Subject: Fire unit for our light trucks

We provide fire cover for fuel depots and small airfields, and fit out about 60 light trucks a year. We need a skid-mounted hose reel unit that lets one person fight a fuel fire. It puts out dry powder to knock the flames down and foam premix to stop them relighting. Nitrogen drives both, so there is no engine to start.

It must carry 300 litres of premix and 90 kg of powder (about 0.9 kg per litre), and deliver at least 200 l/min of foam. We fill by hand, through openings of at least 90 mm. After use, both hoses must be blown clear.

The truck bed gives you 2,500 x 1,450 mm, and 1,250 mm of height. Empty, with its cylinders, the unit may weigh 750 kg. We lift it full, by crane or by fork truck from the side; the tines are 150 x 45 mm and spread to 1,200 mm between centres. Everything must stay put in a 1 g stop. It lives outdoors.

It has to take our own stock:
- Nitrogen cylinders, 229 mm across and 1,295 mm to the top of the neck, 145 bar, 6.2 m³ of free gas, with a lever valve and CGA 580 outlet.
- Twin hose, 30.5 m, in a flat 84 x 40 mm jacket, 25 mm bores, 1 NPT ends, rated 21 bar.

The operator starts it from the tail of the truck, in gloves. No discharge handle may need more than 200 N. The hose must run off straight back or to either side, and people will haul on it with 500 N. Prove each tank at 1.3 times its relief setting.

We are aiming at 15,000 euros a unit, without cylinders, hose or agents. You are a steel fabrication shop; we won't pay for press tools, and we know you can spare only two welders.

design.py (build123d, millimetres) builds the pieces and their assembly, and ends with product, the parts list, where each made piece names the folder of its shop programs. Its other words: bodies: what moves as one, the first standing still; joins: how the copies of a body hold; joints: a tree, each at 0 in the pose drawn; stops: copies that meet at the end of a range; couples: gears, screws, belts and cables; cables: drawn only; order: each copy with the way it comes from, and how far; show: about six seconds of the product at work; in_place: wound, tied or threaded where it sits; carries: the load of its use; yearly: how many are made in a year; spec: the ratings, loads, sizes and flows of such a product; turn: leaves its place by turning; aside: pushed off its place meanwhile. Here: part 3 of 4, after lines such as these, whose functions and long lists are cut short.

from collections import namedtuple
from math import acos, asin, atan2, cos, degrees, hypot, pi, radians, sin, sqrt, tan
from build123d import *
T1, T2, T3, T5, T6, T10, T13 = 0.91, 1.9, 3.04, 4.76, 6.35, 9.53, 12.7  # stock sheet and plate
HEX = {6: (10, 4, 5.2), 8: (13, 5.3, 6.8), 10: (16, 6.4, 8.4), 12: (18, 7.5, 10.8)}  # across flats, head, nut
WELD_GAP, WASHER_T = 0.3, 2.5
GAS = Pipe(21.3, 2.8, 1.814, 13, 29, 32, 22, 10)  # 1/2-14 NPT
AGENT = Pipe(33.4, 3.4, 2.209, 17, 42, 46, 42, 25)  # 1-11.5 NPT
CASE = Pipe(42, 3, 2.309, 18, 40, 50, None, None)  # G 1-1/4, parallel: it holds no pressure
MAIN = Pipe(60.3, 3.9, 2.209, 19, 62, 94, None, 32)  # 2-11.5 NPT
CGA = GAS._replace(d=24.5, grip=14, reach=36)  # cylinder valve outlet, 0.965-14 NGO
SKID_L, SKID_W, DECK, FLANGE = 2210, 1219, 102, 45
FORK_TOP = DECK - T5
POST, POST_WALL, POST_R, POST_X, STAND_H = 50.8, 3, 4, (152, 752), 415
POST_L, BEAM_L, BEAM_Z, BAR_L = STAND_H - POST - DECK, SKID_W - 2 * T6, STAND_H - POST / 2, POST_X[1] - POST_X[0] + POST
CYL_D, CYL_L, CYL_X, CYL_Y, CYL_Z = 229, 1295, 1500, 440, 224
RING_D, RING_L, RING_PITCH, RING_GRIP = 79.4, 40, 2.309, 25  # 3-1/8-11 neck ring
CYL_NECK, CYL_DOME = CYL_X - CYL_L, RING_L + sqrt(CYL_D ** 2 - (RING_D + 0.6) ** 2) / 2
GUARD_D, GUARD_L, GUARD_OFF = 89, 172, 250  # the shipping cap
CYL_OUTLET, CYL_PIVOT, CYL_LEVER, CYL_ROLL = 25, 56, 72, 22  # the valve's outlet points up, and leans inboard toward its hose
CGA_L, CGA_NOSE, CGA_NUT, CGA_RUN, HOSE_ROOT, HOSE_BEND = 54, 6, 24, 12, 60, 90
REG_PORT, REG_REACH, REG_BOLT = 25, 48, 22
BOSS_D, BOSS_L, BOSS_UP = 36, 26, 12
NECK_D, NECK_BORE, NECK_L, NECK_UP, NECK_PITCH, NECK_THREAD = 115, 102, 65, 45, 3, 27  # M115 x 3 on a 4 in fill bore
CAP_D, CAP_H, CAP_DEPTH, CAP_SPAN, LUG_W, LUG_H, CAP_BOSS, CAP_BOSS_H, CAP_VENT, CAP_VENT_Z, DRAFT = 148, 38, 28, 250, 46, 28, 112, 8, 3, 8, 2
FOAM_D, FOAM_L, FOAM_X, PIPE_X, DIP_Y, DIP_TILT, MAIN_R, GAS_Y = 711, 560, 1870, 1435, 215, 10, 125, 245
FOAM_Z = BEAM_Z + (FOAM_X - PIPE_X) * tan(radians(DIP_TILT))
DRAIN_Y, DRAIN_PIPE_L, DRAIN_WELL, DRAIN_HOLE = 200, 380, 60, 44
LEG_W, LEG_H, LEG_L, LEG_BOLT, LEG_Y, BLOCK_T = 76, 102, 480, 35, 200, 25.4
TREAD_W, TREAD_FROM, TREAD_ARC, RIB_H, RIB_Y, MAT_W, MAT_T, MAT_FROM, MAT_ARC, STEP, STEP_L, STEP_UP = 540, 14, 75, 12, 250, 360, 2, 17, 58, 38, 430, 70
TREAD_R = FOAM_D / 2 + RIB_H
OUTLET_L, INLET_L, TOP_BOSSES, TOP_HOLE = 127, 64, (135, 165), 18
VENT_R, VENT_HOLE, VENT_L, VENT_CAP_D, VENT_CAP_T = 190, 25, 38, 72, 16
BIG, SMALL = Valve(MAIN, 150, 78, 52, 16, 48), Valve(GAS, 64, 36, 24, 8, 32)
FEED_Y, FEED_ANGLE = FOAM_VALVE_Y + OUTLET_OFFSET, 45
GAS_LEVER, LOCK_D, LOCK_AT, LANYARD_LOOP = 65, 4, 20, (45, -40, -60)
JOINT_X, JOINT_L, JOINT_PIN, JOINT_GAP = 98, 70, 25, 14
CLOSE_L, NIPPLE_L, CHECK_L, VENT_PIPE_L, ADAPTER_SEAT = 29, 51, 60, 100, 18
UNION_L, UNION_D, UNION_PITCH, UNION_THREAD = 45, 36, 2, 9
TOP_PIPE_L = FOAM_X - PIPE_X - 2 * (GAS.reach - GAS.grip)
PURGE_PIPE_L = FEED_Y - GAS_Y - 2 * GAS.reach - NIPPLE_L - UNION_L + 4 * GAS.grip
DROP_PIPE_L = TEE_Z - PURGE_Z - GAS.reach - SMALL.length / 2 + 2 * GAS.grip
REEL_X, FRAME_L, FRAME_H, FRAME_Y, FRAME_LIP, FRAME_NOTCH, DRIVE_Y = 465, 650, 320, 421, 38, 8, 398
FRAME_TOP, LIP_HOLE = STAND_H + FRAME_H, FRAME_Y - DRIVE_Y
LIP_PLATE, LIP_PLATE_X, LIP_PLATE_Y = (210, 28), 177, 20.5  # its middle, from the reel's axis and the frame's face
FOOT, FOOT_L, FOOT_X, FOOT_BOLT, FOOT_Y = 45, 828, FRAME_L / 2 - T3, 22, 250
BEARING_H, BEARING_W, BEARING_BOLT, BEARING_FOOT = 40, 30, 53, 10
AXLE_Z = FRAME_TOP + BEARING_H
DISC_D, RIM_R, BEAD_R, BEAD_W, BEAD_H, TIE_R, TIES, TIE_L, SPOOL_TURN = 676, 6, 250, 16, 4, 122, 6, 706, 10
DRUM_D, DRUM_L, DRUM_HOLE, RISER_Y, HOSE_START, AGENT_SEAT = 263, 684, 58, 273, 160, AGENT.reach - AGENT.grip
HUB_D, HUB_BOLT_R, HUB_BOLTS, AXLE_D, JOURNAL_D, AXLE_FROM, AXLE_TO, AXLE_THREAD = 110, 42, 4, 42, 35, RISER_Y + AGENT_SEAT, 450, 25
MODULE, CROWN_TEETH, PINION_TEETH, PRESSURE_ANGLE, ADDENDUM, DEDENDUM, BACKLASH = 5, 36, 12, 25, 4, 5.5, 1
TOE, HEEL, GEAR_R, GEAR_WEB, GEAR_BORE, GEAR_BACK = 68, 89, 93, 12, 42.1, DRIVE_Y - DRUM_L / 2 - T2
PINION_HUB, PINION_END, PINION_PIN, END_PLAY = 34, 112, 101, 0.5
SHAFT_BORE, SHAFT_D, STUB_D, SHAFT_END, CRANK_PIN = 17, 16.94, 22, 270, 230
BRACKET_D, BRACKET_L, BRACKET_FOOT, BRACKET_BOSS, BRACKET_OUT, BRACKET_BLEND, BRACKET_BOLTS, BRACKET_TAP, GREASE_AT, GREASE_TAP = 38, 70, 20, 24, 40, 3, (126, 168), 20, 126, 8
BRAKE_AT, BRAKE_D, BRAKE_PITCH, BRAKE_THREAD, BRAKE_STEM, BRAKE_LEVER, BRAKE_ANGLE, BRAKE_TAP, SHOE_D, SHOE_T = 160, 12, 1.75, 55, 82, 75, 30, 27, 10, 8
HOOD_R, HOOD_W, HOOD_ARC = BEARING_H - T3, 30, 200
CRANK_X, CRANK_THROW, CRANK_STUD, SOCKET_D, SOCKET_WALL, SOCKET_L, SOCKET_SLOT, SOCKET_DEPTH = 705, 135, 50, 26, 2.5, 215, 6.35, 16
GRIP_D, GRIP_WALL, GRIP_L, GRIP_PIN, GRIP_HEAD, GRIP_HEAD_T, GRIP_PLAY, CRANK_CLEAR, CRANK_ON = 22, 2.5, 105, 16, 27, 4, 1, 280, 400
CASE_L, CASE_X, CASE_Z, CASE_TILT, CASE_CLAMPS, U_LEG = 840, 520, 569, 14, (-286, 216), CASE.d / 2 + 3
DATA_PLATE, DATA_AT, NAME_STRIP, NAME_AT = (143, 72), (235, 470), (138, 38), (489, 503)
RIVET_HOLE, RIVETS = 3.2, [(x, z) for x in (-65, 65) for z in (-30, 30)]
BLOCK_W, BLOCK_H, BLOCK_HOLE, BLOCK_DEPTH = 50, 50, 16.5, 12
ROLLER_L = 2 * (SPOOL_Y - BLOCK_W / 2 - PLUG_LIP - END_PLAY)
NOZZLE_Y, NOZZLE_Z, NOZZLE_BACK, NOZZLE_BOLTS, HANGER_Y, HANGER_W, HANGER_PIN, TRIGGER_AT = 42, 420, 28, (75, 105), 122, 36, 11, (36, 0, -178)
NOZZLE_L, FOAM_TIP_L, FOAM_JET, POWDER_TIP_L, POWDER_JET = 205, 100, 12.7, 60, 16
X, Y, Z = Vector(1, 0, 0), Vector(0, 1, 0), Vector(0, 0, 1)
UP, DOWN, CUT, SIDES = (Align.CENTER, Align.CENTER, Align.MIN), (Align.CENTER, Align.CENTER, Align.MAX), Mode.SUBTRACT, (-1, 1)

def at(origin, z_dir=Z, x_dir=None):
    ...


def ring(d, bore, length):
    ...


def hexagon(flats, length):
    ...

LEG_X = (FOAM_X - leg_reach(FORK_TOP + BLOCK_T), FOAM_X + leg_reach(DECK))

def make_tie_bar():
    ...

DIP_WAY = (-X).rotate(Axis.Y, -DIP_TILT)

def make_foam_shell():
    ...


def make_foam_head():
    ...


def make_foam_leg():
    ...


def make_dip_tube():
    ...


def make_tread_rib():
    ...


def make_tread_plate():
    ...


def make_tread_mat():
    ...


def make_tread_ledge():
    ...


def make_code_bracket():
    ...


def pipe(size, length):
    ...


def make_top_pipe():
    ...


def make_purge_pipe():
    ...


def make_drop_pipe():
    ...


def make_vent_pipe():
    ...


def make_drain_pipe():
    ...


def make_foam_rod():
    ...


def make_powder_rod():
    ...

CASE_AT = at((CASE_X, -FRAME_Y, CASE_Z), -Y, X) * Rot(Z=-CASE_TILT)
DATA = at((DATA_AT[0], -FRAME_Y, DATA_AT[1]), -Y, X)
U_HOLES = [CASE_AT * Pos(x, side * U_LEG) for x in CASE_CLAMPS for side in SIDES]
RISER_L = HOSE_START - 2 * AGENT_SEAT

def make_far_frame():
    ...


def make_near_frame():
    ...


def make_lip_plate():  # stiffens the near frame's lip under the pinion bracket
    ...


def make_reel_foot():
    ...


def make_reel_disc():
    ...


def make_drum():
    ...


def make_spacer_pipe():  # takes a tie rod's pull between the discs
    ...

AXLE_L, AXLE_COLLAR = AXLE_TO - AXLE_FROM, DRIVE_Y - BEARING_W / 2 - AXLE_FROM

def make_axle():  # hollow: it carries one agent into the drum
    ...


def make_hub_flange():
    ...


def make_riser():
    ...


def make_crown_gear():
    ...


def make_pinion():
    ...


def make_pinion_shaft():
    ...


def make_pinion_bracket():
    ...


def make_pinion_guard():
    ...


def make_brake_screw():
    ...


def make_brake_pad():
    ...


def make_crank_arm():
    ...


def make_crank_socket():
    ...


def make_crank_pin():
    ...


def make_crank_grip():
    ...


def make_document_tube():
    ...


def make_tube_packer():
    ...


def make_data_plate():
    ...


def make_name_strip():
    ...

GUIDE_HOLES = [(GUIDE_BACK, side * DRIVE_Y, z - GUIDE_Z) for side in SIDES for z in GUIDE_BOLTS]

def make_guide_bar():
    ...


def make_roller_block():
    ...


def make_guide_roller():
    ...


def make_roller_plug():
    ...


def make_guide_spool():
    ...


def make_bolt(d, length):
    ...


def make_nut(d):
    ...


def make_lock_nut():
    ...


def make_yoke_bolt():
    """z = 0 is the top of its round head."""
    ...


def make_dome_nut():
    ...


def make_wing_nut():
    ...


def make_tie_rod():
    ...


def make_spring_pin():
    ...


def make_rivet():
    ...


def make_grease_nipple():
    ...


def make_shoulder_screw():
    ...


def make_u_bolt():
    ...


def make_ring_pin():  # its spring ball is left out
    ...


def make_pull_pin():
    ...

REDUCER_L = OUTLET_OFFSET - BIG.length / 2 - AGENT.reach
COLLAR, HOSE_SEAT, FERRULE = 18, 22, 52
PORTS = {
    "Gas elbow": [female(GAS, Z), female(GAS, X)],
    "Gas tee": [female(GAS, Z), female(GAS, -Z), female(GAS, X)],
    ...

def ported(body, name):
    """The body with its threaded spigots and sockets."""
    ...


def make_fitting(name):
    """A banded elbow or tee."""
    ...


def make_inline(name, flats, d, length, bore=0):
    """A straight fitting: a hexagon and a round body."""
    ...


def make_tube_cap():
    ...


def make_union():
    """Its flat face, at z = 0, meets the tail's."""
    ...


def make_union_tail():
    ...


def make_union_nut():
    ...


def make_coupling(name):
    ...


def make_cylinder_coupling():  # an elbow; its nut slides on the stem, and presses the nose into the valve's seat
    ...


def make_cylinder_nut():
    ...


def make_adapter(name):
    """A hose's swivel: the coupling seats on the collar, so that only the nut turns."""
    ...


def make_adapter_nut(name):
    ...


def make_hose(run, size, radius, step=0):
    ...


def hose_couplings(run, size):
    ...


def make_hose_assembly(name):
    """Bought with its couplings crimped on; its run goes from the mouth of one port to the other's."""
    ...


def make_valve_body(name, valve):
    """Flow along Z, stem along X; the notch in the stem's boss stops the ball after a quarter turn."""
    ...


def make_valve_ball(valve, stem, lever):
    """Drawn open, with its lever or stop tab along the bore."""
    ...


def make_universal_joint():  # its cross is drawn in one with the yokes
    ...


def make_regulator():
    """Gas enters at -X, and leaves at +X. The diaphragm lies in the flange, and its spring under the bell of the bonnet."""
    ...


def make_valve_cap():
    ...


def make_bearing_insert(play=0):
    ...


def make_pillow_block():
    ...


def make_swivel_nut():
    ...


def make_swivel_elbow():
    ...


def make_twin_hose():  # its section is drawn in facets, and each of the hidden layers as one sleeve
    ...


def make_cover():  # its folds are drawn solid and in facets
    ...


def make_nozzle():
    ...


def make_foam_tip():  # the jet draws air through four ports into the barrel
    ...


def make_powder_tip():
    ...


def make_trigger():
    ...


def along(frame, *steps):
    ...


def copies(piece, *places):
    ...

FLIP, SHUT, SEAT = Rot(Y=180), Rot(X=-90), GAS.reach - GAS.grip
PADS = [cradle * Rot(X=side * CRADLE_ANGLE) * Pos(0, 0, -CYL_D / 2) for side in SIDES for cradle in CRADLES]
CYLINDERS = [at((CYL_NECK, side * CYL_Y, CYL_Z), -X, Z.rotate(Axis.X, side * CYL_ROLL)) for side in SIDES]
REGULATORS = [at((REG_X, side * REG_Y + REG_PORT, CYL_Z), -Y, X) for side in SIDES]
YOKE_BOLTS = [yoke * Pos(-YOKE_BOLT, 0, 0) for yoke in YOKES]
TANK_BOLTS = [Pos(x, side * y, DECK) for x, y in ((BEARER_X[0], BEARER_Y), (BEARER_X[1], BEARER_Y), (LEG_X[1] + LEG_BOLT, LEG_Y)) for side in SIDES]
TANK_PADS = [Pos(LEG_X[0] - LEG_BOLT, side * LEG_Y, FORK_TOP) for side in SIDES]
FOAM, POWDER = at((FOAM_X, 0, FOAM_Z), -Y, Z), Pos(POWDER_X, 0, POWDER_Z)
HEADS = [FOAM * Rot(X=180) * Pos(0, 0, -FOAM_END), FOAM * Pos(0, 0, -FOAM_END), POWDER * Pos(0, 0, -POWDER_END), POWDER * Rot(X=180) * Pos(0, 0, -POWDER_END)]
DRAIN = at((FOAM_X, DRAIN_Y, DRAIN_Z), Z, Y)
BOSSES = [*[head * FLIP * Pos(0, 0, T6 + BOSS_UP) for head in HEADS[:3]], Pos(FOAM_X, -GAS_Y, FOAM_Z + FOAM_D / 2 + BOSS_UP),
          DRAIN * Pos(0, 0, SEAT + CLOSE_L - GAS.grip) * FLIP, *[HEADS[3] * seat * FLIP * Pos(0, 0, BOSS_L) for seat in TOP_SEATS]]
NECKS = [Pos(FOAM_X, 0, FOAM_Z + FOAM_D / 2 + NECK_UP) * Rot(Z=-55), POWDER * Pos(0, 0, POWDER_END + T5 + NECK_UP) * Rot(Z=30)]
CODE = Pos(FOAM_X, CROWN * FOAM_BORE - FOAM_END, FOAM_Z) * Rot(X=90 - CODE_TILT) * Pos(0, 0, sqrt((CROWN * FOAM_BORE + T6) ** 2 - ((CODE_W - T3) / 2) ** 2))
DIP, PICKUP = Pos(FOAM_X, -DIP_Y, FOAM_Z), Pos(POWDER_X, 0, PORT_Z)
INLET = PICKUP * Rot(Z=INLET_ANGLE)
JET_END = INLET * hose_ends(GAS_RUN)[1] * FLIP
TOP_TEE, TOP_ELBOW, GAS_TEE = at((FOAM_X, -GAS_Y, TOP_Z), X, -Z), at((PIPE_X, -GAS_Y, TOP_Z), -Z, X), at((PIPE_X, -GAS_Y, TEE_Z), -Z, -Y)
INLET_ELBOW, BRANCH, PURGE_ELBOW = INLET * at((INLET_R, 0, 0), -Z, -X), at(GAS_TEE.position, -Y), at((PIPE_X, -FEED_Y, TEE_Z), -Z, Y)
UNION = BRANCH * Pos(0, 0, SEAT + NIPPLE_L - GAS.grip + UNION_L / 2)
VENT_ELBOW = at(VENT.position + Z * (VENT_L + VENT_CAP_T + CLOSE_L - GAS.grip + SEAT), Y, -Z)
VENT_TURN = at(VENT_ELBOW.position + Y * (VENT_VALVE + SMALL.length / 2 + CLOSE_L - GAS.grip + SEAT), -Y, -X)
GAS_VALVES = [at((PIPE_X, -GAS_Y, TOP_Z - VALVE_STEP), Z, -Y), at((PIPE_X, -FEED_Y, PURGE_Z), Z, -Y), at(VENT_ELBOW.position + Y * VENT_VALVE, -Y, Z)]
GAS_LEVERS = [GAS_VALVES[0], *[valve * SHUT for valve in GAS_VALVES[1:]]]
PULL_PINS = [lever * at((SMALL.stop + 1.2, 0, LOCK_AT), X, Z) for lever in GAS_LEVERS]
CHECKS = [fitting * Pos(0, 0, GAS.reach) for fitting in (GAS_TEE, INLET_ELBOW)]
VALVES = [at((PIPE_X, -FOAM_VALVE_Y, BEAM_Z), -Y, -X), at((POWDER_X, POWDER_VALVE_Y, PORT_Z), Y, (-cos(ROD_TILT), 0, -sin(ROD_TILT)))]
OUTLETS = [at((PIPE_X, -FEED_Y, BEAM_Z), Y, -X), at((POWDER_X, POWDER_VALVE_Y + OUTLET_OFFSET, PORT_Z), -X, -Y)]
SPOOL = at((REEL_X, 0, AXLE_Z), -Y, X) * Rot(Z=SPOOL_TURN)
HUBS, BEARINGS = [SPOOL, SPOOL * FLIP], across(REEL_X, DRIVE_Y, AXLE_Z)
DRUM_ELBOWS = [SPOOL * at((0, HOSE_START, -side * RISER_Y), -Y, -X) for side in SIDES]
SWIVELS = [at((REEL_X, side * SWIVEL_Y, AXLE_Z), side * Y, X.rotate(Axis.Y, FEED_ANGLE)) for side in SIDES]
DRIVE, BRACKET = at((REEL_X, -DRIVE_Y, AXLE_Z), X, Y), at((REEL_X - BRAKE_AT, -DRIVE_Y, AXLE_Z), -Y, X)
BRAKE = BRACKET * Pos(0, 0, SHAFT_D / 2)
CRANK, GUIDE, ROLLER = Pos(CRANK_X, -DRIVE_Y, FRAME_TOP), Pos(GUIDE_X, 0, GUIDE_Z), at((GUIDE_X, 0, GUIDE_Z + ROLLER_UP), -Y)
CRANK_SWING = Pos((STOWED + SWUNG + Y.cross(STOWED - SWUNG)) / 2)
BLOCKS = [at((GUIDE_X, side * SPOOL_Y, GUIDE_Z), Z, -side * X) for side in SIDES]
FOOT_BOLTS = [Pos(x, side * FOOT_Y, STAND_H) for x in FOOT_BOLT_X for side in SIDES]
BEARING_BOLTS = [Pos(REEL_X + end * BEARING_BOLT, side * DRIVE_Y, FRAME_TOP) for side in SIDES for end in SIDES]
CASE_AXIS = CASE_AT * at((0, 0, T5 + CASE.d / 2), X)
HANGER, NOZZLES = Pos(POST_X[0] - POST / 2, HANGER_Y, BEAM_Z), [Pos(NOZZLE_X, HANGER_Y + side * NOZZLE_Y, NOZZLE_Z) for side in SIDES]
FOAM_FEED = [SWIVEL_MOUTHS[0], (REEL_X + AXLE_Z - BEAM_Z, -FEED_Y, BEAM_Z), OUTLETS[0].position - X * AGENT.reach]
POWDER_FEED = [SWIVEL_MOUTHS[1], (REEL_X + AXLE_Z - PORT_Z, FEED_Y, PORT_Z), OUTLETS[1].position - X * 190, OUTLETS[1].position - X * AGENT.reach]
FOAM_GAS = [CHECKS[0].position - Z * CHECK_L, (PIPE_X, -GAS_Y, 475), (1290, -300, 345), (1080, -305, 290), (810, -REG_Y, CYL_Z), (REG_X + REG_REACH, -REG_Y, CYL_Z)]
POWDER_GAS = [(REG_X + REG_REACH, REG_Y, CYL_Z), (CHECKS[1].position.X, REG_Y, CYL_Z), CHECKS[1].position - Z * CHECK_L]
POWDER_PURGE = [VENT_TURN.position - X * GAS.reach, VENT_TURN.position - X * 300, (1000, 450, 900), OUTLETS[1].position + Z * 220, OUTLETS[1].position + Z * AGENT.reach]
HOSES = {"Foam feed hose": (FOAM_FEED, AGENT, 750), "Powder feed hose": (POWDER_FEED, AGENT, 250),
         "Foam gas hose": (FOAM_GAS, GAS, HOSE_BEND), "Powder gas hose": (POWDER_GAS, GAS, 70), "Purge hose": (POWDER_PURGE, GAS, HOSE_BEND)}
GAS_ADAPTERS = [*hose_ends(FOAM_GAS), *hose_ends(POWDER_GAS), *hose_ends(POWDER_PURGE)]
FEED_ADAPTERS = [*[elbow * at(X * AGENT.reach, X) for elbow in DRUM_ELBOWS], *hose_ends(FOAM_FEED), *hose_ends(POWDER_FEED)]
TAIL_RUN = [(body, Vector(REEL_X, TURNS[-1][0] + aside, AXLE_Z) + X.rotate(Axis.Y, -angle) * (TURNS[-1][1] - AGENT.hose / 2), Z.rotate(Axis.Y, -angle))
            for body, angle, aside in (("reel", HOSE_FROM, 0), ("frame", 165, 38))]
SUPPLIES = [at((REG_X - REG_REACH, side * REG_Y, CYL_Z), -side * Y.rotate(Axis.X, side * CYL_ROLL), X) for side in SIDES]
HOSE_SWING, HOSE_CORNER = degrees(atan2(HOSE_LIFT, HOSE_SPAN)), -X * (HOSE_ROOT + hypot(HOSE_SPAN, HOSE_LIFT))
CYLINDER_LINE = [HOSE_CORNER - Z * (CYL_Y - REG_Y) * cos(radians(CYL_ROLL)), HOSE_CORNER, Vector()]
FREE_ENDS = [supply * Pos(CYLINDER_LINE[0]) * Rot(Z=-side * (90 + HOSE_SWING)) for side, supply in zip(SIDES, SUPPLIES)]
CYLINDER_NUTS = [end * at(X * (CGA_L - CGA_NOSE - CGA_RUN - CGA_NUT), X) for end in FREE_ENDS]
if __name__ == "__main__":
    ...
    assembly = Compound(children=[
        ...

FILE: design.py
        *copies(make_valve_cap(), *[at((CYL_NECK + RING_GRIP, side * CYL_Y, CYL_Z), -X, Y) for side in SIDES]),  # Valve cap
        *copies(make_regulator(), *REGULATORS),  # Regulator

        *copies(make_fitting("Gas tee"), TOP_TEE, GAS_TEE),  # Gas tee
        *copies(make_fitting("Gas elbow"), TOP_ELBOW, PURGE_ELBOW, VENT_ELBOW, VENT_TURN, INLET_ELBOW, DRAIN),  # Gas elbow
        UNION * make_union(),  # Union-1
        UNION * make_union_tail(),  # Union tail-1
        UNION * make_union_nut(),  # Union nut-1
        *copies(pipe(GAS, CLOSE_L), *[at(place.position - Z * SEAT, -Z) for place in (TOP_TEE, VENT_ELBOW)], *along(VENT_TURN, SEAT), *along(DRAIN, SEAT)),  # Close nipple
        *copies(pipe(GAS, NIPPLE_L), *[place * Pos(0, 0, SEAT) for place in (TOP_ELBOW, GAS_TEE * FLIP, BRANCH)], Pos(PIPE_X, -FEED_Y, BEAM_Z + AGENT.reach - GAS.grip)),  # Nipple

        TOP_TEE * FLIP * Pos(0, 0, SEAT) * make_top_pipe(),  # Top pipe-1
        at(PURGE_ELBOW.position + Y * SEAT, Y) * make_purge_pipe(),  # Purge pipe-1
        PURGE_ELBOW * Pos(0, 0, SEAT) * make_drop_pipe(),  # Drop pipe-1
        VENT_ELBOW * Pos(0, 0, SEAT) * make_vent_pipe(),  # Vent pipe-1
        DRAIN * at(X * SEAT, X) * make_drain_pipe(),  # Drain pipe-1
        DRAIN * at(X * (SEAT + DRAIN_PIPE_L - GAS.grip), X) * ported(hexagon(27, 24), "Drain cap"),  # Drain cap-1
        *copies(make_valve_body("Gas valve", SMALL), *GAS_VALVES),  # Gas valve
        *copies(make_valve_ball(SMALL, SMALL.stop + 9, GAS_LEVER), *GAS_LEVERS),  # Gas valve lever
        *copies(make_pull_pin(), *PULL_PINS),  # Pull pin
        *copies(make_inline("Check valve", 32, 30, CHECK_L, GAS.bore), *CHECKS),  # Check valve
        *copies(make_inline("Relief valve", 32, 30, 75), TOP_TEE * Pos(0, 0, GAS.reach), BOSSES[6]),  # Relief valve
        at((PIPE_X, -DIP_Y, BEAM_Z), -Y, X.rotate(Axis.Y, -DIP_TILT)) * make_fitting("Street elbow"),  # Street elbow-1
        *copies(make_valve_body("Discharge valve", BIG), *VALVES),  # Discharge valve
        *copies(make_valve_ball(BIG, JOINT_X - JOINT_GAP, 22), *[valve * SHUT for valve in VALVES]),  # Discharge ball
        *copies(make_universal_joint(), *[valve * SHUT * Pos(JOINT_X, 0, 0) for valve in VALVES]),  # Universal joint
        VALVES[0] * SHUT * make_foam_rod(),  # Foam rod-1
        VALVES[1] * SHUT * make_powder_rod(),  # Powder rod-1
        *copies(make_inline("Reducer", 65, MAIN.d, REDUCER_L, AGENT.bore), *[valve * Pos(0, 0, BIG.length / 2) for valve in VALVES]),  # Reducer
        *copies(make_fitting("Outlet elbow"), *OUTLETS),  # Outlet elbow
        *copies(make_cylinder_coupling(), *FREE_ENDS),  # Cylinder coupling
        *copies(make_cylinder_nut(), *CYLINDER_NUTS),  # Cylinder nut
        *copies(make_hose(CYLINDER_LINE, GAS, 130), *SUPPLIES),  # Cylinder hose
        *copies(make_coupling("Gas coupling"), *[at(supply.position, -X) for supply in SUPPLIES]),  # Gas coupling
        *copies(make_adapter("Gas adapter"), *GAS_ADAPTERS),  # Gas adapter
        *copies(make_adapter_nut("Gas adapter nut"), *GAS_ADAPTERS),  # Gas adapter nut
        *copies(make_adapter("Feed adapter"), *FEED_ADAPTERS),  # Feed adapter
        *copies(make_adapter_nut("Feed adapter nut"), *FEED_ADAPTERS),  # Feed adapter nut
        Pos(FOAM_FEED[0]) * make_hose_assembly("Foam feed hose"),  # Foam feed hose-1
        Pos(POWDER_FEED[0]) * make_hose_assembly("Powder feed hose"),  # Powder feed hose-1
        Pos(FOAM_GAS[0]) * make_hose_assembly("Foam gas hose"),  # Foam gas hose-1
        Pos(POWDER_GAS[0]) * make_hose_assembly("Powder gas hose"),  # Powder gas hose-1
        Pos(POWDER_PURGE[0]) * make_hose_assembly("Purge hose"),  # Purge hose-1

        Pos(REEL_X, -FRAME_Y, STAND_H) * make_near_frame(),  # Near frame-1
        at((REEL_X, FRAME_Y, STAND_H), Z, -X) * make_far_frame(),  # Far frame-1
        *copies(make_reel_foot(), *[at((REEL_X + side * FOOT_X, 0, STAND_H), Z, -side * X) for side in SIDES]),  # Reel foot
        at((REEL_X - TOE - HOOD_W / 2, -DRIVE_Y, AXLE_Z), -X, -Z) * make_pinion_guard(),  # Pinion guard-1
        Pos(REEL_X - LIP_PLATE_X, LIP_PLATE_Y - FRAME_Y, FRAME_TOP - T3 - T6) * make_lip_plate(),  # Lip plate-1
        SPOOL * make_drum(),  # Drum-1
        *copies(make_reel_disc(), *[hub * Pos(0, 0, DRUM_L / 2 + T2) for hub in HUBS]),  # Reel disc
        *copies(make_axle(), *[hub * Pos(0, 0, AXLE_FROM) for hub in HUBS]),  # Axle
        *copies(make_hub_flange(), *[hub * Pos(0, 0, DRUM_L / 2 - T10) for hub in HUBS]),  # Hub flange
        *copies(make_riser(), *[hub * at((0, AGENT_SEAT, RISER_Y), Y) for hub in HUBS]),  # Riser
        *copies(make_fitting("Drum elbow"), *DRUM_ELBOWS, *[hub * at(Z * RISER_Y, Z, Y) for hub in HUBS]),  # Drum elbow
        *copies(make_spacer_pipe(), *[SPOOL * tie * Pos(0, 0, -DRUM_L / 2) for tie in PolarLocations(TIE_R, TIES)]),  # Spacer pipe
        *copies(make_tie_rod(), *[SPOOL * tie * Pos(0, 0, TIE_L / 2) for tie in PolarLocations(TIE_R, TIES)]),  # Tie rod
        *copies(make_dome_nut(), *[hub * tie * Pos(0, 0, DRUM_L / 2 + T2) for hub in HUBS for tie in PolarLocations(TIE_R, TIES)]),  # Dome nut
        SPOOL * make_twin_hose(),  # Twin hose-1
        SPOOL * Pos(0, 0, DRIVE_Y) * make_crown_gear(),  # Crown gear-1
        *copies(make_pillow_block(), *BEARINGS),  # Pillow block
        *copies(make_bearing_insert(), *BEARINGS),  # Bearing insert
        *copies(make_swivel_nut(), *SWIVELS),  # Swivel nut
        *copies(make_swivel_elbow(), *SWIVELS),  # Swivel elbow
        DRIVE * make_pinion(),  # Pinion-1
        DRIVE * make_pinion_shaft(),  # Pinion shaft-1
        BRACKET * make_pinion_bracket(),  # Pinion bracket-1
        BRACKET * Pos(BRAKE_AT - GREASE_AT, 0, BRACKET_D / 2) * make_grease_nipple(),  # Grease nipple-1
        BRAKE * make_brake_pad(),  # Brake pad-1
        BRAKE * Pos(0, 0, SHOE_T) * make_brake_screw(),  # Brake screw-1
        *copies(make_nut(12), *along(BRAKE * Pos(0, 0, BRACKET_OUT - SHAFT_D / 2 + 2), 0, HEX[12][2])),  # Brake nut
        CRANK * make_crank_arm(),  # Crank arm-1
        CRANK * Pos(CRANK_THROW, 0, -SOCKET_L) * make_crank_socket(),  # Crank socket-1
        CRANK * make_crank_pin(),  # Crank pin-1
        CRANK * Pos(0, 0, T6) * make_crank_grip(),  # Crank grip-1
        CASE_AXIS * Pos(0, 0, -CASE_L / 2) * make_document_tube(),  # Document tube-1
        *copies(make_tube_cap(), *[end * Pos(0, 0, CASE_L / 2) for end in (CASE_AXIS * FLIP, CASE_AXIS)]),  # Tube cap
        *copies(make_tube_packer(), *[CASE_AT * Pos(x, 0, 0) for x in CASE_CLAMPS]),  # Tube packer
        *copies(make_u_bolt(), *[CASE_AT * Pos(x, 0, T5 + CASE.d / 2) for x in CASE_CLAMPS]),  # U bolt
        DATA * make_data_plate(),  # Data plate-1
        *copies(make_rivet(), *[DATA * Pos(*rivet, T1) for rivet in RIVETS]),  # Rivet
        at((NAME_AT[0], -FRAME_Y, NAME_AT[1]), -Y, X) * make_name_strip(),  # Name strip-1

        GUIDE * make_guide_bar(),  # Guide bar-1
        *copies(make_roller_block(), *BLOCKS),  # Roller block
        ROLLER * Pos(0, 0, -ROLLER_L / 2) * make_guide_roller(),  # Guide roller-1
        *copies(make_roller_plug(), *[end * Pos(0, 0, ROLLER_L / 2) for end in (ROLLER, ROLLER * FLIP)]),  # Roller plug
        *copies(make_guide_spool(), *[block * Pos(0, 0, BLOCK_H) for block in BLOCKS]),  # Guide spool
        *copies(make_shoulder_screw(), *[block * Pos(0, 0, BLOCK_H) for block in BLOCKS]),  # Shoulder screw
        HANGER * at((-T6, 0, 0), X, Y) * make_tie_bar(),  # Tie bar-1
        HANGER * Pos(-HANGER_PIN, 0, T6 / 2) * make_ring_pin(),  # Ring pin-1
        *copies(make_nozzle(), *NOZZLES),  # Nozzle
        *copies(make_coupling("Feed coupling"), *NOZZLES),  # Feed coupling
        *copies(make_trigger(), *[nozzle * Pos(TRIGGER_AT) for nozzle in NOZZLES]),  # Trigger
        NOZZLES[0] * Pos(0, 0, -NOZZLE_L) * make_foam_tip(),  # Foam tip-1
        NOZZLES[1] * Pos(0, 0, -NOZZLE_L) * make_powder_tip(),  # Powder tip-1
        Pos(0, 0, 0) * make_cover(),  # Cover-1

        FOAM * make_foam_shell(),  # Foam shell-1
        *copies(make_foam_leg(), at((LEG_X[0], 0, FORK_TOP + BLOCK_T), Z, -X), Pos(LEG_X[1], 0, DECK)),  # Foam leg
        DIP * make_dip_tube(),  # Dip tube-1
        *copies(make_tread_rib(), *along(FOAM * Rot(Z=TREAD_FROM), RIB_Y, -RIB_Y)),  # Tread rib

        FOAM * Rot(Z=TREAD_FROM) * make_tread_plate(),  # Tread plate-1
        FOAM * Rot(Z=MAT_FROM) * make_tread_mat(),  # Tread mat-1
        at((FOAM_X - sqrt((TREAD_R + T3) ** 2 - (STEP_UP - T5) ** 2) - STEP, 0, FOAM_Z + STEP_UP), -Z, X) * make_tread_ledge(),  # Tread ledge-1
        CODE * make_code_bracket(),  # Code bracket-1
        *copies(make_foam_head(), *HEADS[:2]),  # Foam head

        *copies(make_spring_pin(), *[valve * SHUT * Pos(JOINT_X + side * JOINT_PIN, 0, 0) for valve in VALVES for side in SIDES],
                *[DRIVE * at((0, 0, -z), Y) for z in (PINION_PIN, CRANK_PIN)]),  # Spring pin
        *copies(make_bolt(12, 25), *[place * Pos(0, 0, T6) for place in TANK_BOLTS], *[pad * Pos(0, 0, BLOCK_T + T6) for pad in TANK_PADS]),  # Tank bolt
        *copies(make_nut(12), *[place * FLIP * Pos(0, 0, T5) for place in TANK_BOLTS]),  # Tank nut
        *copies(make_bolt(12, 25), *[block * FLIP * Pos(0, 0, T6) for block in BLOCKS]),  # Block bolt
        *copies(make_bolt(10, 70), *[place * Pos(0, 0, T5) for place in FOOT_BOLTS]),  # Foot bolt
        *copies(make_nut(10), *[place * FLIP * Pos(0, 0, POST) for place in FOOT_BOLTS]),  # Foot nut
        *copies(make_bolt(10, 25), *[place * Pos(0, 0, BEARING_FOOT) for place in BEARING_BOLTS]),  # Bearing bolt

        *copies(make_nut(10), *[place * FLIP * Pos(0, 0, T3) for place in BEARING_BOLTS]),  # Bearing nut
        *copies(make_yoke_bolt(), *[place * Pos(0, 0, -T13 - T6) for place in YOKE_BOLTS]),  # Yoke bolt
        *copies(ring(24, 13, WASHER_T), *YOKE_BOLTS),  # Yoke washer
        *copies(make_lock_nut(), *[place * Pos(0, 0, WASHER_T) for place in YOKE_BOLTS]),  # Yoke nut
        *copies(make_bolt(8, 25), *[HUBS[0] * hole * Pos(0, 0, DRUM_L / 2 + T2 + GEAR_WEB) for hole in PolarLocations(HUB_BOLT_R, HUB_BOLTS)]),  # Gear bolt
        *copies(make_bolt(8, 20), *[HUBS[1] * hole * Pos(0, 0, DRUM_L / 2 + T2) for hole in PolarLocations(HUB_BOLT_R, HUB_BOLTS)]),  # Hub bolt
        *copies(make_bolt(8, 20), *[place * FLIP * Pos(0, side * REG_BOLT, T6) for place in REGULATORS for side in SIDES]),  # Regulator bolt
        *copies(make_bolt(8, 25), *[at((REEL_X - x, -DRIVE_Y, FRAME_TOP - T3 - T6), -Z) for x in BRACKET_BOLTS]),  # Bracket bolt
        *copies(make_bolt(8, 20), *[nozzle * at((NOZZLE_BACK + T6, 0, -drop), X) for nozzle in NOZZLES for drop in NOZZLE_BOLTS]),  # Nozzle bolt
        *copies(make_bolt(8, 20), *[GUIDE * at(-X * T6 + hole, -X) for hole in GUIDE_HOLES]),  # Guide bolt
        *copies(make_nut(8), *[GUIDE * at(X * T3 + hole, X) for hole in GUIDE_HOLES]),  # Guide nut
        CRANK * at((CRANK_STUD, 0, -T3), -Z) * make_bolt(8, 20),  # Stowage bolt-1
        CRANK * Pos(CRANK_STUD, 0, T6) * make_wing_nut(),  # Wing nut-1
        *copies(make_nut(6), *[hole * FLIP * Pos(0, 0, T3) for hole in U_HOLES]),  # Clamp nut
    ])


def some(name, *numbers):
    return [f"{name}-{k}" for k in numbers]


def every(name, count):
    return some(name, *range(1, count + 1))


def one(*names):
    return [f"{name}-1" for name in names]


def both(*names):
    return [copy for name in names for copy in every(name, 2)]


def put(names, way=Z, travel=100):
    return {"put": names, "from": way, "travel": travel}


def led(names, *path):
    return {"put": names, "path": path}


def each(names, places, travel=100):
    """Every copy comes in along its own place's Z."""
    return [put([name], Plane(place).z_dir, travel) for name, place in zip(names, places)]


def in_turn(way, *names):
    return [put([name], way, 20) for name in names]


def from_both_sides(*names, travel=100):
    return [put([f"{name}-{k}" for name in names], side * Y, travel) for k, side in zip((1, 2), SIDES)]


def group(name, first, *steps):
    return {"group": name, "steps": [{"put": first}, *steps]}


def onto(base, names, how="weld"):
    return [[name, base, how] for name in names]


def pairs(names, bases, how="weld"):
    return [[name, base, how] for name, base in zip(names, bases)]


def hinge(name, place, axis=Z, **more):
    return {"name": name, "type": "hinge", "on": "frame", "moves": name, "at": place.position, "axis": (place * Pos(axis)).position - place.position, **more}


def on_both(**moves):
    return {f"{agent} {joint}": value for _, agent in AGENTS for joint, value in moves.items()}


def thread(is_male, d, pitch, start, end):
    return {"male": is_male, "d": d, "pitch": pitch, "from": start, "to": end}


GREEN, BEIGE, BLACK, ZINC = "#5a685c paint", "#b9b29c paint", "black rubber", "zinc steel"
MADE = {
    ("mild steel S235", GREEN): """Near rail, Far rail, Fork tunnel, Front member, Rear member, Cross member, Tank bearer, Short stiffener, Long stiffener, Post, Front beam, Rear beam,
        Beam sleeve, Side bar, Cradle, Yoke tray, Base stop, Regulator plate, Tank pad, Nozzle hanger, Tie bar, Foam leg, Tread rib, Tread plate, Tread ledge, Code bracket, Skirt,
        Skirt base, Top pipe, Purge pipe, Drop pipe, Vent pipe, Foam rod, Powder rod, Near frame, Far frame, Reel foot, Pinion guard,
        Brake screw, Crank arm, Crank socket, Crank pin, Crank grip, Document tube, Tube packer, Guide bar, Board tab, Lip plate""",
    ("structural steel S355", GREEN): "Lifting loop, Neck yoke, Yoke foot",
    ("pressure vessel steel P355GH", GREEN): "Foam shell, Foam head, Powder shell, Powder top head, Powder bottom head",
    ("plywood", "oak"): "Packing board",
    ("mild steel S235", ZINC): "Spacer pipe",
    ("steel DC01", GREEN): "Reel disc, Drum",
    ("stainless steel 304", GREEN): "Drain pipe, Tank boss, Fill neck, Vent stub, Vent flange, Pinion shaft",
    ("stainless steel 304", "stainless steel"): "Dip tube, Pickup tube, Gas tube, Gas tube cap, Axle, Hub flange, Riser, Guide roller",
    ("cast iron", GREEN): "Crown gear, Pinion, Pinion bracket",
    ("aluminium A356", "aluminium"): "Fill cap",
    ("aluminium 6061-T6", "dark grey paint"): "Roller block",
    ("aluminium 5052-H32", "aluminium"): "Data plate, Name strip",
    ("brass C360", "brass"): "Brake pad",
    ("acetal (POM)", "white plastic"): "Cradle pad",
    ("acetal (POM)", "#3c3c42 plastic"): "Guide spool, Roller plug",
    ("rubber EPDM", BLACK): "Cap gasket, Tread mat, Check sleeve",
}
BOUGHT = {
    ("Nitrogen cylinder", "Cylinder lever"): ("nitrogen cylinder 220 cu ft, 9 x 51 in, 145 bar, with quick-opening CGA 580 lever valve, gauge and burst disc", BEIGE, "alloy steel 42CrMo4"),
    ("Valve cap",): ("cylinder shipping cap 3-1/8-11", BEIGE, "steel"),
    ("Regulator",): ("nitrogen regulator 207 to 15 bar, 1/2 NPT, with gauge and relief", "#b4b2b4 paint", "brass"),
    ("Gas valve", "Gas valve lever"): ("ball valve 1/2 NPT, 40 bar, PTFE seats, with locking lever", GREEN, "brass"),
    ("Discharge valve", "Discharge ball"): ("ball valve 2 NPT, 32 mm port, 40 bar, PTFE seats, long stem, 20 Nm to break away", GREEN, "stainless steel 316"),
    ("Check valve",): ("spring check valve 1/2 NPT, 40 bar", GREEN, "brass"),
    ("Relief valve",): ("safety relief valve 1/2 NPT, set to 17.2 bar", "nickel", "brass"),
    ("Gas tee",): ("pipe tee 1/2 NPT, class 300", GREEN, "stainless steel 304"),
    ("Gas elbow",): ("pipe elbow 1/2 NPT, class 300", GREEN, "stainless steel 304"),
    ("Union", "Union tail", "Union nut"): ("flat-face pipe union 1/2 NPT, class 300", GREEN, "stainless steel 304"),
    ("Tank gauge",): ("pressure gauge 63 mm, 0 to 25 bar, 1/2 NPT at the back", "stainless steel", "stainless steel 304"),
    ("Outlet nipple",): ("pipe nipple 2 NPT x 5 in, threaded at one end", GREEN, "stainless steel 304"),
    ("Inlet nipple",): ("pipe nipple 1/2 NPT x 2.5 in, threaded at one end", GREEN, "stainless steel 304"),
    ("Close nipple",): ("close pipe nipple 1/2 NPT", GREEN, "stainless steel 304"),
    ("Nipple",): ("pipe nipple 1/2 NPT x 2 in", GREEN, "stainless steel 304"),
    ("Plug",): ("hexagon pipe plug 1/2 NPT", GREEN, "stainless steel 304"),
    ("Drain cap",): ("hexagon pipe cap 1/2 NPT, class 300", GREEN, "stainless steel 304"),
    ("Tube cap",): ("pipe cap G 1-1/4", GREEN, "steel"),
    ("Street elbow",): ("street elbow 2 NPT, class 3000", GREEN, "stainless steel 304"),
    ("Reducer",): ("reducing nipple 2 x 1 NPT", GREEN, "stainless steel 304"),
    ("Outlet elbow",): ("side outlet elbow 1 x 1 x 1/2 NPT, class 300", GREEN, "stainless steel 304"),
    ("Drum elbow",): ("pipe elbow 1 NPT, class 300", "stainless steel", "stainless steel 304"),
    ("Feed coupling",): ("crimp hose coupling 1 NPT male", GREEN, "stainless steel 304"),
    ("Gas coupling",): ("crimp hose coupling 1/2 NPT male", GREEN, "stainless steel 304"),
    ("Cylinder coupling", "Cylinder nut"): ("90 degree crimp hose coupling with CGA 580 nipple and nut", GREEN, "brass"),
    ("Gas adapter", "Gas adapter nut"): ("swivel adapter 1/2 NPT male to NPSM nut", "stainless steel", "stainless steel 304"),
    ("Feed adapter", "Feed adapter nut"): ("swivel adapter 1 NPT male to NPSM nut", GREEN, "stainless steel 304"),
    ("Foam feed hose",): ("braided hose assembly 1 in, 21 bar, 0.95 m, with crimped stainless 1 NPT male ends", BLACK, "rubber EPDM"),
    ("Powder feed hose",): ("braided hose assembly 1 in, 21 bar, 0.6 m, with crimped stainless 1 NPT male ends", BLACK, "rubber EPDM"),
    ("Cylinder hose",): ("wire braid hose 3/8 in, 275 bar, 0.55 m", BLACK, "rubber NBR"),
    ("Foam gas hose",): ("textile braid hose assembly 3/8 in, 63 bar, 0.95 m, with crimped 1/2 NPT male ends", BLACK, "rubber NBR"),
    ("Powder gas hose",): ("textile braid hose assembly 3/8 in, 63 bar, 0.33 m, with crimped 1/2 NPT male ends", BLACK, "rubber NBR"),
    ("Purge hose",): ("textile braid hose assembly 3/8 in, 63 bar, 0.87 m, with crimped 1/2 NPT male ends", BLACK, "rubber NBR"),
    ("Twin hose",): ("lightweight jacketed twin agent hose, 30.5 m, 21 bar, 1 NPT couplings", "#d5d6d8 rubber", "rubber EPDM"),
    ("Nozzle", "Trigger"): ("pistol grip shut-off 1 NPT with self-closing trigger valve", "aluminium", "aluminium"),
    ("Foam tip",): ("air-aspirating foam tip 1 NPT, 1/2 in jet, 230 L/min at 4.8 bar", "aluminium", "aluminium"),
    ("Powder tip",): ("dry chemical tip 1 NPT, 16 mm bore", "aluminium", "aluminium"),
    ("Cover",): ("hose reel cover with sewn-on straps, coated nylon", "black fabric", "fabric"),
    ("Pillow block", "Bearing insert"): ("low pillow block ball bearing 35 mm with clamp collar", GREEN, "steel"),
    ("Swivel elbow", "Swivel nut"): ("hose reel swivel 90 degrees, 1 NPT, 40 bar", GREEN, "stainless steel 304"),
    ("Universal joint",): ("DIN 808 universal joint, 16 mm bores", ZINC, "steel"),
    ("Shoulder screw",): ("ISO 7379 shoulder screw 16 x 80, M12", "stainless steel", "stainless steel 304"),
    ("Spring pin",): ("ISO 8752 spring pin 5 x 32", "stainless steel", "stainless spring steel 301"),
    ("Grease nipple",): ("DIN 71412 grease nipple M6", ZINC, "steel"),
    ("U bolt",): ("U-bolt M6 for 1-1/4 in pipe", ZINC, "steel"),
    ("Sleeve clamp",): ("stepless ear clamp 23.9 to 27.1 mm, band 7 x 0.6", "stainless steel", "stainless steel 304"),
    ("Yoke bolt",): ("ISO 8678 cup head square neck bolt M12 x 40, class 8.8", ZINC, "steel"),
    ("Pull pin",): ("extinguisher pull pin 4 mm with ring and lanyard", "stainless steel", "stainless steel 304"),
    ("Ring pin",): ("ring pin 6 x 14 with spring ball detent", "stainless steel", "stainless steel 304"),
}
STANDARD = {"ISO4017 M12x25": "Tank bolt, Block bolt", "ISO4017 M10x70": "Foot bolt", "ISO4017 M10x25": "Bearing bolt", "ISO4017 M8x25": "Gear bolt, Bracket bolt, Board bolt",
            "ISO4017 M8x20": "Hub bolt, Regulator bolt, Nozzle bolt, Guide bolt, Stowage bolt", "ISO10642 M6x16": "Pad screw", "RIVET 3x4": "Rivet", f"ROD M10x{TIE_L}": "Tie rod",
            "ISO4032 M12": "Tank nut, Brake nut", "ISO4032 M10": "Foot nut, Bearing nut", "ISO4032 M8": "Guide nut, Board nut", "ISO4032 M6": "Clamp nut", "DIN1587 M10": "Dome nut", "DIN315 M8": "Wing nut",
            "ISO7040 M12": "Yoke nut", "ISO7089 M12": "Yoke washer", "ISO7089 M8": "Board washer"}
PIPES = {"Top pipe": (GAS, TOP_PIPE_L), "Purge pipe": (GAS, PURGE_PIPE_L), "Drop pipe": (GAS, DROP_PIPE_L), "Vent pipe": (GAS, VENT_PIPE_L), "Drain pipe": (GAS, DRAIN_PIPE_L),
         "Close nipple": (GAS, CLOSE_L), "Nipple": (GAS, NIPPLE_L), "Document tube": (CASE, CASE_L), "Riser": (AGENT, RISER_L), "Axle": (AGENT, AXLE_L)}


def pipe_threads(size, length):
    """Listed at the pipe's outside; the programs cut NPT threads on their 1:16 taper."""
    return [thread(True, size.d, size.pitch, end * Z, abs(end - size.grip - 1) * Z) for end in (0, length)]


THREADS = {name: [thread(is_male, size.d, size.pitch, mouth, mouth + way * (size.grip if is_male else -size.grip - 3)) for size, mouth, way, is_male in ports] for name, ports in PORTS.items()}
THREADS |= {name: [thread(True, size.d, size.pitch, end.position, (end * Pos(0, 0, -size.grip)).position) for end in hose_couplings(run, size)] for name, (run, size, _) in HOSES.items()}
THREADS |= {name: pipe_threads(*line) for name, line in PIPES.items()} | {
    "Outlet nipple": pipe_threads(MAIN, OUTLET_L)[1:], "Inlet nipple": pipe_threads(GAS, INLET_L)[1:],
    "Tank boss": [thread(False, GAS.d, GAS.pitch, 0 * Z, BOSS_L * Z)], "Vent flange": [thread(False, GAS.d, GAS.pitch, 0 * Z, VENT_CAP_T * Z)],
    "Union": THREADS["Union"] + [thread(True, UNION_D, UNION_PITCH, 0 * Z, (UNION_THREAD + 1) * Z)], "Union nut": [thread(False, UNION_D, UNION_PITCH, UNION_THREAD * Z, -4 * Z)],
    "Fill neck": [thread(True, NECK_D, NECK_PITCH, NECK_L * Z, (NECK_L - NECK_THREAD) * Z)], "Fill cap": [thread(False, NECK_D, NECK_PITCH, -CAP_DEPTH * Z, 0 * Z)],
    "Brake screw": [thread(True, BRAKE_D, BRAKE_PITCH, 0 * Z, BRAKE_THREAD * Z)],
    "Pinion bracket": [thread(False, BRAKE_D, BRAKE_PITCH, BRACKET_OUT * Z, (BRACKET_OUT - BRAKE_TAP) * Z)],
    "Nitrogen cylinder": THREADS["Nitrogen cylinder"] + [thread(True, RING_D, RING_PITCH, 0 * Z, -RING_GRIP * Z)],
    "Cylinder nut": [thread(True, CGA.d, CGA.pitch, CGA_NUT * Z, (CGA_NUT - CGA_RUN - 1) * Z)], "Valve cap": [thread(False, RING_D, RING_PITCH, 0 * Z, RING_GRIP * Z)],
    "Regulator": THREADS["Regulator"] + [thread(False, 8, 1.25, (0, side * REG_BOLT, 0), (0, side * REG_BOLT, 17)) for side in SIDES],
    "Nozzle": THREADS["Nozzle"] + [thread(False, 8, 1.25, (NOZZLE_BACK, 0, -drop), (NOZZLE_BACK - 16, 0, -drop)) for drop in NOZZLE_BOLTS],
    "Grease nipple": [thread(True, 6, 1, 0 * Z, -5 * Z)], "Yoke bolt": [thread(True, 12, 1.75, 40 * Z, 10 * Z)],
    "Shoulder screw": [thread(True, 12, 1.75, 0 * Z, -18 * Z)], "U bolt": [thread(True, 6, 1, (0, side * U_LEG, -18), (0, side * U_LEG, -38)) for side in SIDES],
}
PIECES = {name.strip(): {"folder": name.strip().lower().replace(" ", "_"), "material": material, "finish": finish} for (material, finish), names in MADE.items() for name in names.split(",")}
PIECES |= {name: {"bought": what, "finish": finish, "material": material} for names, (what, finish, material) in BOUGHT.items() for name in names}
PIECES |= {name: {"bought": size, "finish": GREEN} for size, names in STANDARD.items() for name in names.split(", ")}
for name, more in [*[(name, {"threads": threads}) for name, threads in THREADS.items()], *[(name, {"finish": "#a8323a plastic"}) for name in ("Gas valve lever", "Cylinder lever")],
                   ("Twin hose", {"grams": 28000, "flexible": True}), ("Cover", {"grams": 1500}), ("Foam shell", {"inside": "black epoxy paint"}), ("Foam head", {"inside": "black epoxy paint"})]:
    PIECES[name] |= more

RAILS, FRAMES = one("Near rail", "Far rail"), one("Near frame", "Far frame")
MEMBERS = one("Front member", "Rear member") + both("Cross member", "Tank bearer")
QUARTER_TURNS = {"foam valve": (VALVES[0], "Discharge ball-1", "Discharge valve-1", [0, 90]), "powder valve": (VALVES[1], "Discharge ball-2", "Discharge valve-2", [0, 90]),
                 "foam gas": (GAS_VALVES[0], "Gas valve lever-1", "Gas valve-1", [-90, 0]), "foam purge": (GAS_VALVES[1], "Gas valve lever-2", "Gas valve-2", [0, 90]),
                 "powder purge": (GAS_VALVES[2], "Gas valve lever-3", "Gas valve-3", [0, 90])}
AGENTS, PINS = ((1, "foam"), (2, "powder")), {"foam gas": "gas pin", "foam purge": "foam pin", "powder purge": "powder pin"}
GUARDS_OFF, NUTS_ON, PIN_OUT = round(360 * GUARD_OFF / RING_PITCH), round(360 * CGA_RUN / CGA.pitch), 25
TREAD_WAY, PORTHOLE_WAY, COVER_WAY = Z - X, (-Z * 140, -Y * 100), (2 * Z - X).normalized()
COVER_OFF, RING_OUT, PAY_OUT, PAY_TURN, WING_OFF = 700, 60, 650, 300, 256 * 360
READY = {"brake": 180, "cover": COVER_OFF, "wing nut": WING_OFF, "crank.turn": 90, "crank.slide": CRANK_ON}

product = {
    "name": "Skid-mounted twin agent fire unit",
    "yearly": 60,
    "pieces": PIECES,

    "bodies": {
        "frame": RAILS,
        "reel": one("Drum", "Twin hose", "Crown gear") + both("Reel disc", "Axle", "Hub flange", "Riser", "Bearing insert", "Swivel nut")
        + every("Drum elbow", 4) + both("Feed adapter", "Feed adapter nut")
        + every("Tie rod", TIES) + every("Spacer pipe", TIES) + every("Dome nut", 2 * TIES) + every("Gear bolt", HUB_BOLTS) + every("Hub bolt", HUB_BOLTS),
        "rewind": one("Pinion", "Pinion shaft") + some("Spring pin", 5, 6),
        "brake": one("Brake screw") + both("Brake nut"),  # its two jammed nuts stop the screw before the pad is worn through
        "roller": one("Guide roller") + both("Roller plug"),
        "near spool": some("Guide spool", 1), "far spool": some("Guide spool", 2),
        "crank": one("Crank arm", "Crank socket", "Crank pin"), "grip": one("Crank grip"), "wing nut": one("Wing nut"), "cover": one("Cover"), "ring pin": one("Ring pin"),
        "nozzles": one("Tie bar", "Foam tip", "Powder tip") + both("Nozzle", "Feed coupling") + every("Nozzle bolt", 4),
        **{name: [ball] for name, (_, ball, _, _) in QUARTER_TURNS.items()},
        **{f"{agent} valve": [f"Discharge ball-{k}", f"Universal joint-{k}", f"{agent.title()} rod-1", *some("Spring pin", 2 * k - 1, 2 * k)] for k, agent in AGENTS},
        **{f"{agent} {body}": some(name, k) for k, agent in AGENTS for body, name in
           (("guard", "Valve cap"), ("hose", "Cylinder coupling"), ("nut", "Cylinder nut"), ("cylinder", "Cylinder lever"), ("trigger", "Trigger"))},
        **{pin: some("Pull pin", k) for k, pin in enumerate(PINS.values(), 1)},
        **{f"{agent} cap": [f"Fill cap-{k}", f"Cap gasket-{k}"] for k, agent in AGENTS},
    },
    "joins": [  # MIG welds: a shell's long seam from both sides, and its girth seams in the joggle's groove, onto the spigot
        *[weld for rail in RAILS for weld in onto(rail, MEMBERS + both("Fork tunnel"))],
        *pairs(every("Lifting loop", 4) + every("Post", 4) + both("Short stiffener", "Long stiffener"), RAILS * 6),
        *onto("Front beam-1", some("Post", 1, 2) + some("Beam sleeve", 1, 2) + both("Side bar") + one("Nozzle hanger")),
        *onto("Rear beam-1", some("Post", 3, 4) + some("Beam sleeve", 3, 4) + both("Side bar")), *onto("Side bar-1", one("Board tab")),
        *onto("Front member-1", some("Cradle", 1, 4) + both("Yoke tray")), *onto("Cross member-1", some("Cradle", 2, 5) + both("Yoke tray")), *onto("Tank bearer-2", some("Cradle", 3, 6)),
        *onto("Fork tunnel-1", both("Regulator plate")), *onto("Fork tunnel-2", both("Base stop", "Tank pad")), *pairs(both("Neck yoke"), both("Yoke foot")),
        *onto("Foam shell-1", both("Foam head", "Foam leg", "Tread rib") + one("Outlet nipple", "Fill neck")), *onto("Tread plate-1", both("Tread rib") + one("Tread ledge")),
        *pairs(every("Tank boss", 7) + one("Code bracket"), both("Foam head") + one("Powder bottom head", "Foam shell", "Foam shell", "Powder top head", "Powder top head", "Foam head")),
        *pairs(both("Outlet nipple") + one("Inlet nipple", "Gas tube cap"), one("Dip tube", "Pickup tube", "Gas tube", "Gas tube")), *onto("Gas tube-1", every("Check sleeve", 3), "press"),
        *pairs(every("Sleeve clamp", 3), every("Check sleeve", 3), "clamp"),
        *onto("Powder shell-1", one("Powder top head", "Powder bottom head", "Inlet nipple") + ["Outlet nipple-2"]), *onto("Skirt-1", one("Powder bottom head", "Skirt base")),
        *onto("Powder top head-1", ["Fill neck-2", "Vent stub-1"]), ["Vent flange-1", "Vent stub-1", "weld"],
        *[weld for frame in FRAMES for weld in onto(frame, both("Reel foot"))], *onto("Near frame-1", one("Pinion guard", "Stowage bolt", "Lip plate")),
        *pairs(both("Hub flange"), both("Axle")), *onto("Crank arm-1", one("Crank socket", "Crank pin")),
        *pairs(both("Bearing insert"), both("Axle"), "clamp"), *onto("Guide roller-1", both("Roller plug"), "press"),
        *pairs(every("Spring pin", 6), some("Universal joint", 1, 1, 2, 2) + some("Pinion shaft", 1, 1), "press"),
        *pairs(every("Spring pin", 5), ["Discharge ball-1", "Foam rod-1", "Discharge ball-2", "Powder rod-1", "Pinion-1"], "press"),
        *pairs(both("Cylinder coupling", "Gas coupling"), both("Cylinder hose") * 2, "crimp"),
        *[[f"Nitrogen cylinder-{k}", pad, "rests"] for k, pads in ((1, (2, 3, 8, 9)), (2, (5, 6, 11, 12))) for pad in some("Cradle pad", *pads)],
        ["Name strip-1", "Near frame-1", "glue"], ["Tread mat-1", "Tread plate-1", "glue"],
    ],

    "joints": [
        hinge("cover", GUIDE, COVER_WAY, type="slide", range=[0, COVER_OFF], loose=True),
        hinge("ring pin", HANGER * Pos(-HANGER_PIN, 0, 0), type="slide", range=[0, RING_OUT], loose=True),
        hinge("nozzles", HANGER, -X, type="slide", range=[0, PAY_OUT], comes_out=True, after={"cover": COVER_OFF, "ring pin": RING_OUT}),
        hinge("wing nut", CRANK * Pos(CRANK_STUD, 0, 0), type="screw", pitch=1.25, range=[0, WING_OFF], comes_out=True),
        hinge("crank", CRANK_SWING, X, type="turn-slide", on="rewind", about=-Y, range={"slide": [0, CRANK_ON], "turn": [0, 90]}, comes_out=True, holds_by=one("Wing nut", "Crank arm"),
              after={"cover": COVER_OFF, "wing nut": WING_OFF, "crank.turn": 40, "crank.slide": CRANK_CLEAR}),
        hinge("grip", CRANK, on="crank"),
        hinge("reel", SPOOL, -Z, after=READY),
        hinge("rewind", DRIVE, after=READY, holds_by=one("Brake pad", "Pinion shaft")),
        hinge("brake", BRAKE, type="screw", pitch=BRAKE_PITCH, range=[0, 15 * 360], comes_out=True),
        hinge("roller", ROLLER), hinge("near spool", BLOCKS[0]), hinge("far spool", BLOCKS[1]),
        *[hinge(name, place, X, range=turn, holds_by=[ball, body], after={PINS[name]: PIN_OUT} if name in PINS else {}) for name, (place, ball, body, turn) in QUARTER_TURNS.items()],
        *[hinge(pin, place, type="slide", range=[0, PIN_OUT], loose=True) for pin, place in zip(PINS.values(), PULL_PINS)],
        *[hinge(f"{agent} guard", CYLINDERS[k - 1], type="screw", pitch=RING_PITCH, range=[0, GUARDS_OFF], comes_out=True) for k, agent in AGENTS],
        *[hinge(f"{agent} hose", SUPPLIES[k - 1] * Pos(-X * HOSE_ROOT), SIDES[k - 1] * Z, range=[0, HOSE_SWING], flexes=f"Cylinder hose-{k}", after={f"{agent} guard": GUARDS_OFF})
          for k, agent in AGENTS],
        *[hinge(f"{agent} nut", CYLINDER_NUTS[k - 1], on=f"{agent} hose", type="screw", pitch=CGA.pitch, range=[0, NUTS_ON], after={f"{agent} guard": GUARDS_OFF, f"{agent} hose": HOSE_SWING})
          for k, agent in AGENTS],
        *[hinge(f"{agent} cylinder", CYLINDERS[k - 1] * Pos(0, 0, CYL_PIVOT), -Y, range=[0, 90], holds_by=[f"Cylinder lever-{k}", f"Nitrogen cylinder-{k}"], after={f"{agent} guard": GUARDS_OFF})
          for k, agent in AGENTS],
        *[hinge(f"{agent} cap", NECKS[k - 1], type="screw", pitch=NECK_PITCH, range=[0, 360 * NECK_THREAD / NECK_PITCH], comes_out=True) for k, agent in AGENTS],
        *[hinge(f"{agent} trigger", NOZZLES[k - 1] * Pos(TRIGGER_AT), -Y, on="nozzles", range=[0, 17], holds_by="hand") for k, agent in AGENTS],
    ],
    "stops": [{"joint": name, "at": end, "between": [ball, body]} for name, (_, ball, body, turn) in QUARTER_TURNS.items() for end in turn],
    "couples": [{"follows": "reel", "drive": "rewind", "ratio": PINION_TEETH / CROWN_TEETH, "between": one("Crown gear", "Pinion")}],
    "cables": [*[{"d": AGENT.hose, "finish": "#d5d6d8 rubber", "through": [*[[body, point + Y * side * AGENT.hose / 2, way] for body, point, way in TAIL_RUN], ["nozzles", nozzle.position + Z * FERRULE, -Z]]}
                 for side, nozzle in zip(SIDES, NOZZLES)],
               *[{"d": 2, "finish": "stainless steel",
                  "through": [[pin, (place * Pos(0, 0, 33)).position, X], ["frame", valve.position + LANYARD_LOOP, Y], ["frame", (valve * Pos(0, 0, -12)).position + X * SMALL.body / 2, -X]]}
                 for pin, place, valve in zip(PINS.values(), PULL_PINS, GAS_VALVES)]],
    "order": [
        {"put": one("Near rail")}, put(both("Fork tunnel") + MEMBERS, Y), put(one("Far rail"), Y),
        put(every("Lifting loop", 4) + every("Post", 4) + every("Cradle", 6) + both("Yoke tray", "Short stiffener", "Long stiffener", "Base stop", "Regulator plate", "Tank pad")),
        put(one("Front beam", "Rear beam")), put(every("Beam sleeve", 4)), *from_both_sides("Side bar"), put(one("Nozzle hanger"), -X), put(one("Board tab"), -Z),
        *[put(every(name, 12)[k:k + 6], Plane(PADS[k]).z_dir, 40) for name in ("Cradle pad", "Pad screw") for k in (0, 6)],
        put(both("Regulator"), -Y, 40), put(every("Regulator bolt", 4), Y), put(some("Gas adapter", 2, 3) + some("Gas adapter nut", 2, 3), X),

        group("dip tube", one("Dip tube"), put(one("Outlet nipple"), DIP_WAY)),
        group("foam tank", one("Foam shell"), led(["@dip tube"], -DIP_WAY * 65, -Y * 200), put(["Fill neck-1", "Tank boss-4"]), put(["Tank boss-5"], -Z),
              *from_both_sides("Foam head"), *from_both_sides("Tank boss"), put(both("Foam leg"), -Z), put(both("Tread rib"), TREAD_WAY), put(one("Tread plate"), TREAD_WAY),
              put(one("Tread ledge"), -X), put(one("Code bracket"), -Y), put(one("Tread mat"), TREAD_WAY), put(one("Plug"), -Y), put(one("Tank gauge"), Y), *in_turn(-Z, "Close nipple-4", "Gas elbow-6"),
              put(one("Street elbow"), DIP_WAY), put(one("Discharge valve", "Discharge ball"), -Y), *in_turn(-Y, "Reducer-1", "Outlet elbow-1")),
        group("pickup tube", one("Pickup tube"), put(["Outlet nipple-2"], Y)),
        group("gas tube", one("Gas tube"), *each(one("Inlet nipple", "Gas tube cap"), [INLET * at(X, X), JET_END])),
        group("powder bottom", one("Powder bottom head"), put(["Tank boss-3", "Skirt-1"], -Z, 200), put(one("Skirt base"), -Z)),
